We supply tool kits to repair benches that service older industrial controls, where many chips still sit in PLCC sockets. Technicians pry them out with screwdrivers and crack sockets and boards, so we need a hand-held PLCC chip extractor.

1. Volume: 30,000 a year.
2. Chips: square PLCCs from 20 to 84 pins with one tool and no change of parts. They measure 12.7 mm to 41.4 mm across the corners and are 3.8 mm thick, with the top level with the socket's rim.
3. Access: only through two diagonally opposite corner slots in the socket. Each is 1.5 mm wide, 2 mm long on the diagonal and 5 mm deep.
4. Extraction: 40 N per chip. The contacts hold over the first 2.5 mm of lift.
5. The board may lie loose on the bench. Freeing the chip must put no upward pull on it.
6. One-handed. Setting the tool to a chip's size takes no more than 3 N, so that the user can feel for the slots. Freeing the chip takes no more than 60 N from finger and thumb. The tool returns to its open state by itself.
7. Static: what the hand holds must be dissipative, 10^4 to 10^11 ohms.
8. It must fit a kit pocket of 120 x 100 x 20 mm.
9. Life: 5,000 extractions, indoors at 10 to 40 °C, without rust.
10. Cost: no more than 2 euros ex works, with tooling written off over two years.
11. Shop: we make small hand tools and bench goods. We have turning and milling, presswork, wire forming, injection moulding, welding and tumbling. Nearby suppliers do die casting, cold heading, heat treatment, plating, rubber parts and standard fasteners.

The designer's answer:

**What the socket and the hand allow**

The 40 N splits into 20 N on each of two hooks. Each hook has to pass a 1.5 x 2 mm slot and get under the chip in the 1.2 mm between its underside and the slot floor (5 − 3.8). The hook tips must open beyond 41.4 mm and close below 12.7 mm. I size the steel for the full 60 N squeeze.

**Design decisions**

1. **Push on the socket, not against the board.** Plain hooked tongs would need a 40 N upward pull, which lifts a loose board. The tool therefore stands on the socket's rim while its hooks rise, and the load closes inside the socket. A frame with a screw or lever would also do this, but it needs sliding feet to cover 12.7 to 41.4 mm, and those extra pieces work against the 2 euros. I choose two bowed arms, each with a steel blade strung from its head to its foot. Squeezing flattens the bow, a flatter bow is longer, and the blade is drawn up through the foot.

2. **Set the span before the lift starts.** A one-piece crown in place of a hinge would be cheaper. Going from the largest to the smallest chip turns the arms by about 18° (0.31 rad). A crown 30 mm long, 16 mm wide and 2.5 mm thick would need 2,400 x 20.8 / 30 x 0.31 = 516 N mm, or 13 N at pads 39 mm below it. That breaks the 3 N limit and is close to the force that flattens the bows, so the hooks would rise early. I use a hinge with a soft torsion spring: 0.7 mm wire, 6.5 mm outside diameter, about five turns, 30° of preload. It gives about 12 N mm open and 22 N mm with the feet together, which is 22 / 39 = 0.6 N at the pads.

3. **Use the pocket's width for the arch.** The bow's apex stands about 21 mm outside the blade. Flattening the bow by 16° moves the outer guide pin from 78.4 to 83.8 mm away from the blade's upper pin, a stroke of 5.4 mm. An arch of half that height would gain only about 3 mm, even if bent quite straight. The strap is 2.5 mm thick with about 75 mm free. With the moment peaking at twice its mean, the strain is 1.25 x 0.28 / 75 x 2 = 0.9%. The strap is 10 mm wide below the head, 16 mm at the pad and 6 mm above the foot.

4. **Polycarbonate filled with carbon black.** It is dissipative (10^6 to 10^9 ohms) and stays supple. Balancing the chip takes about 4 x 20 x 22 / 78 = 23 N on each pad, and bending the bows takes an estimated 15 N more. A fibre-filled grade three times as stiff would raise that 15 N to 45 N and break the 60 N limit. ABS yields at too low a stress for a hard pinch.

5. **Flat blades with a cut hook.** A bent wire hook has an inside radius about as large as the toe it can fit, which leaves no flat ledge. I blank the blade from 0.8 mm strip, with a shank of 1.0 to 1.1 mm and a toe of 0.8 mm. On a 20-pin chip the arms lean in by 3°, and the hook then takes up 1.97 mm of the 2 mm slot. The metal below the ledge is 1.0 to 1.1 mm high, in 1.2 mm of room.

6. **Full-hard 301 stainless.** At 60 N on the pad the chip pushes the hook sideways with 60 x 39 / 92 = 25 N, and a seized chip loads the toe with 20 x 60 / 23 = 52 N. Where the shank becomes narrow, 4.4 mm above the ledge, the moment is 25 x 4.4 + 52 x 0.8 = 152 N mm. With a section modulus of 0.151 mm³ and 60 MPa of tension, that makes about 1,070 MPa in 0.8 mm strip. Half-hard strip yields near 760 MPa, full-hard near 965 MPa. I take full-hard, as the nearer of the two.

7. **Guide the blade and end the stroke.** Two 1.5 mm pins in the foot leave a 3.2 mm gap for a 2.7 mm runner. The outer pin carries the blade along as the arms close. A spur on the blade meets that pin after 5.45 mm, which limits the bending of the bow. The sole is rounded, so that the foot can rock as the bow flattens.

8. **One arm for both sides.** A second mould at an assumed 20,000 euros over 60,000 tools adds 0.33 euro each. Each arm has an outer and an inner lug, offset so that the same shape turned half round interleaves with it, with 0.2 mm gaps. Square shoulders above the hinge meet as the opening stop, with each arm leaning out 6°.

9. **A hinge pin that clamps nothing.** Polycarbonate crazes under steady stress. The pin is a 1.9 mm semi-tubular rivet in 2.0 mm holes, with 0.1 mm of end play.

10. **Bought pins for the blades.** Light coiled spring pins to ISO 8751, in stainless 420, accept moulded holes of 1.5 to 1.6 mm and press the plastic only lightly. Each tool has two of 1.5 x 14 and four of 1.5 x 8.

**Making**

- Arm: injection moulded, 60,000 a year. The mould opens from the inside of the bow to its outside, and two slides form the pin holes. This asks for 0.5° of draft, a cored head, grip dots only 0.35 mm high, and a gate at the head so that no weld line lies in the bow.
- Blade: pierced and blanked, tumbled, passivated. This asks for rounded outer corners and a 1.8 mm eye, over twice the strip's thickness.
- Spring: coiled on a wire former, with straight legs.
- Hinge pin: cold headed with a hollow tail, tumbled, passivated.

**Assembly**

1. Press the outer guide pin into the foot.
2. Slide the blade into the slots of head and foot from the inner side.
3. Press in the anchor pin through the blade's eye, then the inner guide pin. Check that the blade slides.
4. Build the second arm in the same way.
5. Plug one spring leg into its socket in the first head. Slip the second head over the other leg and swing the heads together.
6. Line up lugs and coil on a pilot pin, push the hinge pin through from the back, and flare its tail against a stop.
7. Check the return and the level of the hooks, and pull a test chip.

**Check against the brief**

1. Volume: met; every process chosen suits 30,000 a year.
2. Chip range: the span is met, narrowly on the largest chip. The open toes stand 42.2 mm apart with the blades against the outer guide pins, but 0.3° of play lets them hang in to 41.2 mm, against 41.4 mm. The blades swing freely through this play, so the toes' rounded lower corners push them out past the chip's corners. When the feet meet, the toes are about 3 mm apart. The hold on an 84-pin chip is to be tested.
3. Slots: to be tested on a 20-pin socket, where the nominal sizes leave only 0.03 mm to spare in length; larger sockets leave more. Blanking tolerance can use that up, so the shank must become narrower, with thicker strip to make up for it. The blade is 0.8 mm thick in 1.5 mm.
4. Extraction: the 40 N is to be tested. In 5 mm slots the first 1.9 mm of stroke seats the soles. The chip then rises an estimated 3.2 mm, against 2.5 mm.
5. No pull on the board: met; the soles press on the socket as hard as the hooks pull.
6. Hand effort: setting met, 0.6 N. Freeing is to be tested; I estimate 38 N without friction and up to 50 N with it. Return met: the spring keeps 12 N mm when open, and an arm's weight takes at most 0.12 N x 42 mm = 5 N mm. One-handed use is to be tried with small hands, as the open pads stand 85 mm apart.
7. Static: to be tested on mouldings; the grade's 10^6 to 10^9 ohms lies within the limits.
8. Pocket: met, 100 x 85 x 16 mm over the grip dots.
9. Life: 5,000 pulls to be tested. Rust met; all metal is stainless. Warmth met; polycarbonate softens near 145 °C, against 40 °C.
10. Cost: not costed; pieces, assembly and tooling must be added up against the 2 euros before release. The single arm mould, the blanked blades and the standard pins serve it.

**Weak spots still open**

- On an 84-pin chip the leaning shank touches the chip's top edge, and the toe reaches only 0.2 to 0.3 mm underneath. First samples should be tried there; if the toe slips, the shank's inner edge must be cut back above the ledge.
- A square chip meets the roofs of the foot recesses with its underside still about 0.6 mm below the rim. It is free of the contacts, and the user lifts it out with the tool.
- Hinge play lets one hook shift sideways against the other by about 1.6 mm (2 x 0.1 / 11.6 x 92), once the spring's seating force is overcome. The slots leave the blade 0.7 mm, so the hinge needs a closer fit.
- On a seized chip the bow's root at the foot may yield from about 80 N on each pad, an estimate to be tested. If it yields sooner, the 6 mm strap there must be wider.

**Hooks that a seized chip can bend**

At the full 60 N squeeze, a seized chip takes the 0.8 mm blades past their yield stress. The tool can't be released until they are of thicker strip and still slide freely in the arms.

design.py (build123d, millimetres) builds the pieces and their assembly, and ends with product, the parts list, where each made piece names the folder of its shop programs. Its other words: bodies: what moves as one, the first standing still; joins: how the copies of a body hold; joints: a tree, each at 0 in the pose drawn; after: joints that move first; stops: copies that meet at the end of a range; followers: pushed along until they touch; springs: their two ends; order: each copy with the way it comes from, and how far; show: about six seconds of the product at work; stands: false if it is held, hung or bolted down; set: formed after fitting; pushed: stays until it is moved on; limbs: a latch, tab or flap that bends as part of its piece; yearly: how many are made in a year; spec: the ratings, loads, sizes and flows of such a product.

FILE: design.py
"""PLCC chip extractor: squeezing flattens the two bows, which draws the hook blades up through the feet."""
from math import cos, radians, tan

from build123d import *


# Arm and blade have their origin on the hinge: x outward, z up. A corner is (x, z) or (x, z, radius).
HINGE_HEIGHT = 91.8
SPREAD = 6  # each arm leans out so far when the shoulders meet; the toes then clear an 84-pin chip
DRAFT = 0.5  # the mould opens along x
SLOPE = tan(radians(DRAFT))
PLAY = 0.2
RESIN = "static-dissipative PC, carbon-black filled, no fibre, 1e6 to 1e9 ohms, modulus under 2800 MPa"

# Light coiled spring pins, ISO 8751, 1.5 mm: 1.62 to 1.75 as sold, they close to their holes; the swaged ends start them
PIN_D, PIN_WALL, PIN_END_D, PIN_END = 1.5, 0.2, 1.4, 0.5
ANCHOR_PIN_LENGTH, GUIDE_PIN_LENGTH = 14, 8
MOUTH_STEP, MOUTH_DEPTH = 0.25, 0.9  # each hole's recessed mouth leads its pin in and stops the press
ANCHOR = (12.9, 0.3)
INNER_GUIDE, OUTER_GUIDE = (12.4, -78), (17.1, -78)

# Hinge pin: both arms are one moulding; the pin is a semi-tubular rivet with play in all four lugs, as PC crazes under steady stress
HINGE_HOLE, HINGE_PLAY = 2, 0.1
HINGE_PIN_D = HINGE_HOLE - HINGE_PLAY
PIN_HEAD_D, PIN_HEAD_HEIGHT = 2.4, 0.5
TAIL_WALL = 0.25  # the hollow tail is flared in the front mouth, as wide as the head
TAIL_DEPTH, END_PLAY = 0.8, 0.1  # the hollow runs on behind the flare; the punch works to a stop, so that no lug is clamped

# Head
HEAD_DEPTH, HEAD_TOP, HEAD_UNDER = 16, 6.5, -5.3
PIN_GRIP = HEAD_DEPTH - 2 * MOUTH_DEPTH + END_PLAY  # of the hinge pin, from head to flare
CROWN = (16.5, 6.9, 3.5)
NAPE_Z, NAPE_R = -2.4, 40
HEAD_CREASE, CREASE_LEAN, HEAD_TAPER = 19.1, 11, 3.8  # the cheeks slant in to the bow from the crease
LUG_R, LUG_RISE, LUG_FLANK, LUG_CORNER_R = 3.9, 0.6, 23, 1.5
RELIEF_R, RELIEF_X, RELIEF_LIP_R = LUG_R + 2 * PLAY, 4.7, 1.2  # cut back to clear the other arm's lugs
OUTER_LUG_Y = 4.7  # inner face of the outer lug
INNER_LUG_Y, INNER_LUG_UNDER = OUTER_LUG_Y - PLAY, -3.3  # the lugs interleave
POCKET_Y = 2.5  # half width of the spring pocket
THRUST_RIB = [(0.7, HEAD_TOP), (0.7, 2.4), (RELIEF_X, 2.2), (RELIEF_X, HEAD_TOP)]  # keeps the other arm's inner lug off the coil
BLADE_SLOT = 1.4  # at the hinge; draft narrows it toward its back
CORE_SLOT = 1.8  # one lies 1.6 further out, so that its core draws past the inner lug
SLOT_END = 20
SLOT_ROOF = [(0, 4.4), (15.5, 4.2, 2), (18.8, 0, 2)]
ROOT_SEAT = [(0, 4.1), (14.4, 3.9, 3.6), (18.8, -0.5, 2)]  # cradles the blade's root with its eye in line with the pin hole

# Bow
BOW_T, BOW_R = 2.5, 22
APEX_X, APEX_Z = 40.6, -39  # where its two outer faces would meet
UPPER_LEAN, LOWER_LEAN = 25, 26
UPPER_ROOT_R, LOWER_ROOT_R = 3, 2
UPPER_WIDTH, PAD_WIDTH, LOWER_WIDTH = 10, 16, 6
PAD_LENGTH, PAD_FLARE, PAD_R, WAIST_R = 20, 27, 8, 12
DOT_ROWS = (3, 4, 5, 4, 5, 4, 5, 4, 3)
ROW_PITCH, DOT_PITCH, DOT_R, DOT_HEIGHT = 3, 3.2, 1.3, 0.35

# Foot
FOOT_DEPTH, FOOT_TOP, FOOT_FACE = 10, -72.9, 8.9
FOOT_CHAMFER = 4
FOOT_CREASE, FOOT_TAPER = 20, 2.4
SOLE_TIP, SOLE_BALL, SOLE_BEND = (9.3, -86.1), (10.8, -86.5, 4), (14, -86, 15)  # the foot rocks on the ball, with its tips in the air
HEEL_Z, HEEL_R = -84.3, 1.5
RECESS_ROOF, RECESS_DEPTH = -82.9, 4.4  # its back is a 90 degree vee that clears the corner of a PLCC body and its leads
FOOT_SLOT_BACK = [(20, -72), (17.7, -87)]
EJECTOR_D, EJECTOR_SINK, EJECTOR_PITCH, EJECTOR_Z = 2.8, 0.1, 5.6, -80.2

# Blade, of full-hard strip; its hook enters the 1.5 x 2 x 5 corner slot of a PLCC socket
BLADE_T, EYE_D = 0.8, 1.8
ROOT_IN, ROOT_OUT = (9.1, 3.8, 3), (16.3, 3.8, 3.5)  # the end inside the head
KNEE_OUT, KNEE_IN, KNEE_R = (18.3, -65.7), (16, -66.5), 5
# The runner fills the gap between the guide pins, and holds the foot back from the chip's leads as the blade rises
RUNNER_OUT, RUNNER_IN = (16.3, -75.5), (13.6, -78.5)
# The lift ends with the outer guide pin on the spur and the inner one at the step, so that the foot cannot roll over
SPUR_TIP, SPUR_Z, SPUR_HEIGHT, SPUR_R, STEP_Z, STEP_R = 17.6, -84.2, 0.9, 0.4, -84.5, 1
SHANK_IN, SHANK_OUT, SHANK_R = (12.1, -86), (13.2, -86.3), 2  # from here it leans out, to stand clear in the slots of small sockets
THROAT_X, HOOK_BACK, LEDGE_Z, HOOK_END = 12.3, 13.3, -92.3, -93.3
TOE, TOE_RISE = 0.8, 0.1  # the ledge rises toward its tip and keeps a large chip from sliding off
HOOK_HEEL_R, TOE_R, LEDGE_R = 1, 0.7, 0.2

# Torsion spring; each leg plugs into a socket in one head, which holds the coil in place for the hinge pin
WIRE, COIL_OD, COIL_PITCH = 0.7, 6.5, 0.75
COILS, LEG, PRELOAD = 5, 9, 30
SOCKET_Y, SOCKET_HEIGHT, SOCKET_END = 1.3, 0.9, LEG + 0.8
COIL_R = (COIL_OD - WIRE) / 2
LEG_Z = (HINGE_PIN_D + WIRE) / 2
COIL_ANGLE = 360 * COILS - 2 * SPREAD

# Travel
ON_CHIP = 6  # closed so far, the hooks span the 34 mm diagonal of a 68-pin chip
FLEX = (37, APEX_Z)
FLATTEN, BLADE_SWING = 16.2, 8  # a bow straightened so far swings its blade and draws the ledge up past the sole
SWING_RANGE = [-0.3, 10]  # of a blade, with its play between the guide pins
FOOT_CORNER = Vector(FOOT_FACE, FOOT_TOP - FOOT_CHAMFER) - Vector(FLEX)
# The feet meet with the bows flattened; bows that bend all along let the hinge run on to 43 degrees
CLOSED = 2 * (SPREAD + (Vector(FLEX) + FOOT_CORNER.rotate(Axis.Z, FLATTEN)).get_angle(Vector(0, -1)))


def outline(corners):
    """A polygon, rounded at the corners that have a radius."""
    with BuildSketch() as shape:
        with BuildLine():
            Polyline([c[:2] for c in corners], close=True)
        make_face()
        for x, y, radius in (c for c in corners if len(c) == 3):
            fillet(shape.vertices().sort_by_distance((x, y, 0))[0], radius)
    return shape.sketch


def bow(z, inset=0):
    """The point at height z on the straight outer faces of the bow, or inset from them."""
    lean = radians(UPPER_LEAN if z > APEX_Z else LOWER_LEAN)
    return APEX_X - abs(z - APEX_Z) * tan(lean) - inset / cos(lean), z


def arm_profile():
    """Shoulder, crown, bow, foot, inside of the bow, underside of the head, and lug."""
    lug_top, shoulder = LUG_RISE + LUG_R, tan(radians(SPREAD))
    nose = -LUG_R * tan(radians(45 + LUG_FLANK / 2))
    chin = nose + (lug_top - HEAD_UNDER) * tan(radians(LUG_FLANK))
    return outline([
        (lug_top * shoulder, lug_top), (HEAD_TOP * shoulder, HEAD_TOP), CROWN, (*bow(NAPE_Z), NAPE_R),
        (*bow(APEX_Z), BOW_R), (*bow(HEEL_Z), HEEL_R), SOLE_BEND, SOLE_BALL, SOLE_TIP, (SOLE_TIP[0], RECESS_ROOF),
        (FOOT_FACE, RECESS_ROOF), (FOOT_FACE, FOOT_TOP - FOOT_CHAMFER), (FOOT_FACE + FOOT_CHAMFER, FOOT_TOP),
        (*bow(FOOT_TOP + FOOT_CREASE * SLOPE, BOW_T), LOWER_ROOT_R), (*bow(APEX_Z, BOW_T), BOW_R - BOW_T),
        (*bow(HEAD_UNDER - bow(HEAD_UNDER)[0] * SLOPE, BOW_T), UPPER_ROOT_R),
        (chin, HEAD_UNDER, LUG_CORNER_R), (nose, lug_top + 2 * nose * SLOPE, LUG_R)])


def both_sides(corners):
    """Half an outline, completed by its mirror image."""
    return outline(corners + [(x, -y, *radius) for x, y, *radius in reversed(corners)])


def block_plan(depth, crease, taper, strap):
    """Head or foot from above: drafted cheeks that slant from the crease into the strap."""
    return both_sides([(-crease, depth / 2 - 2 * crease * SLOPE), (crease, depth / 2),
                       (crease + 2 * taper, strap - depth / 2)])


def pocket(section, y0, y1):
    """Room of that section, from y0 to y1 at the hinge, with drafted sides."""
    with BuildPart() as room:
        with BuildSketch(Plane.XZ):
            add(section)
        extrude(amount=HEAD_DEPTH, both=True)
        with BuildSketch():
            add(outline([(x, y0 + x * SLOPE) for x in (-APEX_X, APEX_X)] + [(x, y1 - x * SLOPE) for x in (APEX_X, -APEX_X)]))
        extrude(amount=HINGE_HEIGHT, both=True, mode=Mode.INTERSECT)
    return room.part


def dot_centres():
    """Staggered rows that follow the pad round the apex."""
    with BuildLine() as pad:
        FilletPolyline(bow(APEX_Z + PAD_LENGTH), bow(APEX_Z), bow(APEX_Z - PAD_LENGTH), radius=BOW_R)
    path, centres = pad.wire(), []
    for row, count in enumerate(DOT_ROWS):
        t = 0.5 + (row - len(DOT_ROWS) // 2) * ROW_PITCH / path.length
        spot = path @ t + (path % t).rotate(Axis.Z, -90) * (DOT_R - DOT_HEIGHT)
        centres += [(spot.X, (k - (count - 1) / 2) * DOT_PITCH, spot.Y) for k in range(count)]
    return centres


def core_pins(reach=HEAD_DEPTH):
    """The four pin holes with their mouths, from the middle of the arm out to y = reach."""
    with BuildPart() as pins:
        for (x, z), d, depth in (((0, 0), HINGE_HOLE, HEAD_DEPTH), (ANCHOR, PIN_D, HEAD_DEPTH),
                                 (INNER_GUIDE, PIN_D, FOOT_DEPTH), (OUTER_GUIDE, PIN_D, FOOT_DEPTH)):
            floor, mouth = depth / 2 - MOUTH_DEPTH, d / 2 + MOUTH_STEP
            with BuildSketch(Plane((x, 0, z))):
                add(outline([(0, 0), (d / 2, 0), (d / 2, floor), (mouth, floor + MOUTH_STEP), (mouth, reach), (0, reach)]))
            revolve(axis=Axis((x, 0, z), (0, 1, 0)))
    return pins.part


def make_arm():
    below, before = HEAD_UNDER - 1, -2 * LUG_R
    lip = [(before, below), (2 * RELIEF_X, below), (RELIEF_X, HEAD_UNDER, RELIEF_LIP_R)]
    with BuildSketch() as relief:
        with Locations((0, LUG_RISE)):
            Circle(RELIEF_R)
        add(outline([(before, LUG_RISE), *lip, (RELIEF_R, LUG_RISE)]))
    under_lug = outline([(before, INNER_LUG_UNDER - 2 * before * SLOPE), *lip, (RELIEF_X, INNER_LUG_UNDER)])
    roof, draft = LEG_Z + WIRE / 2 - (SOCKET_END - LEG) * SLOPE, SOCKET_END * SLOPE
    socket = outline([(0, roof + draft), (SOCKET_END, roof), (SOCKET_END, roof - SOCKET_HEIGHT), (0, roof - SOCKET_HEIGHT - draft)])
    core_slot, head_slot = (outline([*top, (SLOT_END, below), (0, below)]) for top in (SLOT_ROOF, ROOT_SEAT))
    foot_slot = outline(FOOT_SLOT_BACK + [(0, z) for _, z in reversed(FOOT_SLOT_BACK)])
    pad_top, pad_end = APEX_Z + PAD_LENGTH / 2, APEX_Z - PAD_LENGTH / 2
    flare = 2 * tan(radians(PAD_FLARE))

    with BuildPart() as arm:
        # Strap with its pad, head and foot, trimmed to the side profile
        with BuildSketch(Plane((HEAD_CREASE, 0, 0), x_dir=(0, 0, 1), z_dir=(1, 0, 0))):
            add(both_sides([(HEAD_TOP, UPPER_WIDTH / 2), (pad_top + (PAD_WIDTH - UPPER_WIDTH) / flare, UPPER_WIDTH / 2, WAIST_R),
                            (pad_top, PAD_WIDTH / 2, PAD_R), (pad_end, PAD_WIDTH / 2, PAD_R),
                            (pad_end - (PAD_WIDTH - LOWER_WIDTH) / flare, LOWER_WIDTH / 2, WAIST_R), (HOOK_END, LOWER_WIDTH / 2)]))
        extrude(amount=APEX_X - HEAD_CREASE, taper=DRAFT)
        with BuildSketch():
            add(block_plan(HEAD_DEPTH, HEAD_CREASE, HEAD_TAPER, UPPER_WIDTH))
        extrude(amount=HEAD_DEPTH, dir=Vector(0, 0, 1).rotate(Axis.Y, -CREASE_LEAN), both=True)
        with BuildSketch(Plane.XY.offset(FOOT_TOP)):
            add(block_plan(FOOT_DEPTH, FOOT_CREASE, FOOT_TAPER, LOWER_WIDTH))
        extrude(amount=FOOT_TOP - HOOK_END, both=True)
        with BuildSketch(Plane.XZ):
            add(arm_profile())
        extrude(amount=HEAD_DEPTH, both=True, mode=Mode.INTERSECT)

        # Hinge: an outer and an inner lug, with the spring's pocket between them and the socket for its leg
        add(pocket(relief.sketch, -HEAD_DEPTH, -INNER_LUG_Y), mode=Mode.SUBTRACT)
        add(pocket(relief.sketch, POCKET_Y - PLAY, OUTER_LUG_Y), mode=Mode.SUBTRACT)
        add(pocket(relief.sketch - outline(THRUST_RIB), -POCKET_Y, POCKET_Y), mode=Mode.SUBTRACT)
        add(pocket(under_lug, -OUTER_LUG_Y, 0), mode=Mode.SUBTRACT)
        add(pocket(socket, SOCKET_Y, POCKET_Y), mode=Mode.SUBTRACT)

        # Coring and blade slots
        add(pocket(core_slot, OUTER_LUG_Y - CORE_SLOT, OUTER_LUG_Y), mode=Mode.SUBTRACT)
        add(pocket(core_slot, -INNER_LUG_Y - CORE_SLOT, -INNER_LUG_Y), mode=Mode.SUBTRACT)
        for slot in (head_slot, foot_slot):
            add(pocket(slot, -BLADE_SLOT / 2, BLADE_SLOT / 2), mode=Mode.SUBTRACT)

        # Chip recess and ejector marks
        with BuildSketch(Plane.XY.offset(RECESS_ROOF)), Locations((SOLE_TIP[0], 0)):
            RegularPolygon(RECESS_DEPTH, 4)
        extrude(amount=HOOK_END - RECESS_ROOF, mode=Mode.SUBTRACT)
        with BuildSketch(Plane.YZ.offset(FOOT_FACE)), Locations((0, EJECTOR_Z)), GridLocations(EJECTOR_PITCH, 0, 2, 1):
            Circle(EJECTOR_D / 2)
        extrude(amount=EJECTOR_SINK, mode=Mode.SUBTRACT)

        # Pin holes
        add(core_pins(), mode=Mode.SUBTRACT)
        mirror(core_pins(), about=Plane.XZ, mode=Mode.SUBTRACT)

        # Grip dots
        with Locations(dot_centres()):
            Sphere(DOT_R, rotation=(0, 0, 180))
    return arm.part


def blade_corners():
    """From the root down the outer edge, round the hook, and up the inner edge."""
    spur = [(RUNNER_OUT[0], SPUR_Z, SPUR_R), (SPUR_TIP, SPUR_Z, SPUR_R), (SPUR_TIP, SPUR_Z - SPUR_HEIGHT, SPUR_R)]
    hook = [(HOOK_BACK, HOOK_END, HOOK_HEEL_R), (THROAT_X - TOE, HOOK_END, TOE_R),
            (THROAT_X - TOE, LEDGE_Z + TOE_RISE, LEDGE_R), (THROAT_X, LEDGE_Z, LEDGE_R)]
    return [ROOT_IN, ROOT_OUT, (*KNEE_OUT, KNEE_R), (*RUNNER_OUT, KNEE_R), *spur, (*SHANK_OUT, SHANK_R), *hook,
            (*SHANK_IN, SHANK_R), (RUNNER_IN[0], STEP_Z, STEP_R), (*RUNNER_IN, KNEE_R), (*KNEE_IN, KNEE_R)]


def make_blade():
    with BuildPart() as blade:
        with BuildSketch(Plane.XZ):
            add(outline(blade_corners()))
            with Locations(ANCHOR):
                Circle(EYE_D / 2, mode=Mode.SUBTRACT)
        extrude(amount=BLADE_T / 2, both=True)
    return blade.part


def spring_path():
    """From the tip of the left leg, at the front, over the coil to the tip of the right leg."""
    half, centre_z = COIL_PITCH * COIL_ANGLE / 720, (LEG_Z - COIL_R) / cos(radians(SPREAD))
    start, leg = Vector(0, 0, 1).rotate(Axis.Y, SPREAD), Vector(LEG, 0, 0).rotate(Axis.Y, -SPREAD)
    coil = Plane((0, -half, centre_z), x_dir=start, z_dir=(0, 1, 0)) * Edge.make_helix(COIL_PITCH, 2 * half, COIL_R)
    turns = [coil.trim(k / (2 * COILS), (k + 1) / (2 * COILS)) for k in range(2 * COILS)]
    return Wire([Edge.make_line(coil @ 0 + leg.rotate(Axis.Z, 180), coil @ 0), *turns, Edge.make_line(coil @ 1, coil @ 1 + leg)])


def make_spring():
    path = spring_path()
    with BuildPart() as spring:
        with BuildSketch(Plane(path @ 0, z_dir=path % 0)):
            Circle(WIRE / 2)
        sweep(path=path)
    return spring.part


def hinge_pin_profile(tail):
    """(radius, z) from the floor of the hollow, round that tail, to the head; the head's cone passes the hole's radius at z = 0."""
    shank, head, floor = HINGE_PIN_D / 2, PIN_HEAD_D / 2, TAIL_DEPTH - PIN_GRIP
    return [(0, floor), (shank - TAIL_WALL, floor), *tail, (shank, shank - HINGE_HOLE / 2),
            (head, head - HINGE_HOLE / 2), (head, PIN_HEAD_HEIGHT), (0, PIN_HEAD_HEIGHT)]


def flared_tail():
    """From the bore round the rim to the shank; the flare lies on the 45 degree cone of the mouth."""
    root, rim = (Vector(d / 2, (HINGE_HOLE - d) / 2 - PIN_GRIP) for d in (HINGE_PIN_D, PIN_HEAD_D))
    inner_root = root - Vector(TAIL_WALL, TAIL_WALL * tan(radians(45 / 2)))
    inner_rim = rim - Vector(TAIL_WALL, 0).rotate(Axis.Z, 45)
    return [(p.X, p.Y) for p in (inner_root, inner_rim, rim, root)]


def make_hinge_pin(tail=None):
    with BuildPart() as pin:
        with BuildSketch(Plane.XZ):
            add(outline(hinge_pin_profile(tail or flared_tail())))
        revolve(axis=Axis.Z)
    return pin.part


def make_coiled_pin(length):
    bore = PIN_D / 2 - PIN_WALL
    with BuildPart() as pin:
        with BuildSketch(Plane.YZ):
            add(both_sides([(bore, length / 2), (PIN_END_D / 2, length / 2), (PIN_D / 2, length / 2 - PIN_END)]))
        revolve(axis=Axis.Z)
    return pin.part


HINGE = Pos(0, 0, HINGE_HEIGHT)
RIGHT = HINGE * Rot(0, -SPREAD, 0)
LEFT = Rot(0, 0, 180) * RIGHT


def seat(side, hole, y=0):
    """A pin's place in an arm."""
    return side * Pos(hole[0], y, hole[1]) * Rot(-90, 0, 0)


def point(side, spot):
    return list(seat(side, spot).position)


if __name__ == "__main__":
    arm, blade = make_arm(), make_blade()
    anchor_pin, guide_pin = make_coiled_pin(ANCHOR_PIN_LENGTH), make_coiled_pin(GUIDE_PIN_LENGTH)
    assembly = Compound(children=[
        *[side * arm for side in (RIGHT, LEFT)],  # Arm
        *[side * blade for side in (RIGHT, LEFT)],  # Hook blade
        HINGE * make_spring(),  # Torsion spring-1
        seat(RIGHT, (0, 0), (PIN_GRIP + END_PLAY) / 2) * make_hinge_pin(),  # Hinge pin-1
        *[seat(side, ANCHOR) * anchor_pin for side in (RIGHT, LEFT)],  # Anchor pin
        *[seat(side, hole) * guide_pin for hole in (OUTER_GUIDE, INNER_GUIDE) for side in (RIGHT, LEFT)],  # Guide pin
    ])

# name, place, way out along x, arm, blade, anchor pin, outer and inner guide pin
SIDES = [("right", RIGHT, 1, "Arm-1", "Hook blade-1", "Anchor pin-1", "Guide pin-1", "Guide pin-3"),
         ("left", LEFT, -1, "Arm-2", "Hook blade-2", "Anchor pin-2", "Guide pin-2", "Guide pin-4")]
RAKE = tan(radians(SPREAD))  # slots and sockets run along each arm's own x

product = {
    "name": "PLCC chip extractor",
    "yearly": 30000,
    "pieces": {
        "Arm": {"folder": "arm", "material": "PC", "grade": RESIN, "finish": "#403a3a plastic"},
        "Hook blade": {"folder": "hook_blade", "material": "stainless spring steel 301", "finish": "stainless steel"},
        "Torsion spring": {"folder": "torsion_spring", "material": "stainless spring steel 301", "finish": "stainless steel"},
        "Hinge pin": {"folder": "hinge_pin", "material": "stainless steel 304", "finish": "stainless steel", "set": True},
        "Anchor pin": {"bought": "light coiled spring pin ISO 8751 1.5 x 14", "material": "stainless steel 420", "finish": "stainless steel"},
        "Guide pin": {"bought": "light coiled spring pin ISO 8751 1.5 x 8", "material": "stainless steel 420", "finish": "stainless steel"}},
    "bodies": {"right arm": ["Arm-1", "Anchor pin-1", "Guide pin-1", "Guide pin-3"],
               "left arm": ["Arm-2", "Hinge pin-1", "Anchor pin-2", "Guide pin-2", "Guide pin-4"],
               "right blade": ["Hook blade-1"], "left blade": ["Hook blade-2"]},
    "joins": [["Hinge pin-1", "Arm-2", "stake"], *[[pin, arm, "press"] for _, _, _, arm, _, *pins in SIDES for pin in pins]],
    "joints": [{"name": "close", "type": "hinge", "on": "right arm", "moves": "left arm", "at": [0, 0, HINGE_HEIGHT], "axis": [0, -1, 0],
                "range": [0, CLOSED], "after": {"right bow": FLATTEN, "left bow": FLATTEN}},  # with relaxed bows the feet meet at 24 degrees
               *[{"name": f"{name} swing", "type": "hinge", "on": f"{name} arm", "moves": f"{name} blade", "at": point(side, ANCHOR),
                  "axis": [0, -out, 0], "range": SWING_RANGE} for name, side, out, *_ in SIDES]],
    "stops": [{"joint": "close", "at": 0, "between": ["Arm-2", "Arm-1"]},
              {"joint": "close", "at": CLOSED, "between": ["left bow", "right bow"]},
              *[{"joint": f"{name} bow", "at": FLATTEN, "between": [f"{name} bow", hook]}  # its outer guide pin meets the spur
                for name, _, _, _, hook, *_ in SIDES]],
    "limbs": [{"name": f"{name} bow", "of": arm, "box": [[0, -PAD_WIDTH, HOOK_END], [APEX_X, PAD_WIDTH, APEX_Z]],
               "at": point(side, FLEX), "axis": [0, -out, 0], "range": [0, FLATTEN], "with": guides}
              for name, side, out, arm, _, _, *guides in SIDES],
    "followers": [{"joint": f"{name} swing", "between": [hook, *guides], "pushed": True} for name, _, _, _, hook, _, *guides in SIDES],

    "springs": [{"copy": "Torsion spring-1", "from": ["left arm", list(HINGE * spring_path() @ 0)], "to": ["right arm", list(HINGE * spring_path() @ 1)]}],
    "order": [*[{"group": name, "steps": [{"put": [arm]}, {"put": [outer], "from": [0, -1, 0], "travel": 15},
                                          {"put": [hook], "from": [-out, 0, -RAKE], "travel": 30},
                                          {"put": [anchor, inner], "from": [0, -1, 0], "travel": 20}]}
                for name, _, out, arm, hook, anchor, outer, inner in SIDES],
              {"put": ["@right"]},
              {"put": ["Torsion spring-1"], "from": [-1, 0, -RAKE], "travel": 20},
              {"put": ["@left"], "from": [-1, 0, RAKE], "travel": 30},
              {"put": ["Hinge pin-1"], "from": [0, 1, 0], "travel": 20}],
    "show": [{"move": {"close": ON_CHIP}, "seconds": 1.2},
             {"move": {"close": ON_CHIP + 2 * BLADE_SWING, "right bow": FLATTEN, "left bow": FLATTEN}, "seconds": 2},
             {"move": {"close": ON_CHIP, "right bow": 0, "left bow": 0}, "seconds": 1.6},
             {"move": {"close": 0}, "seconds": 1.2}],
    "stands": False,
    "spec": {"size": [85, None, 100], "grams": 24,
             "loads": [{"on": hook, "newtons": 20, "way": [0, 0, -1], "at": point(side, (THROAT_X - TOE / 2, LEDGE_Z))}
                       for _, side, _, _, hook, *_ in SIDES]},
}
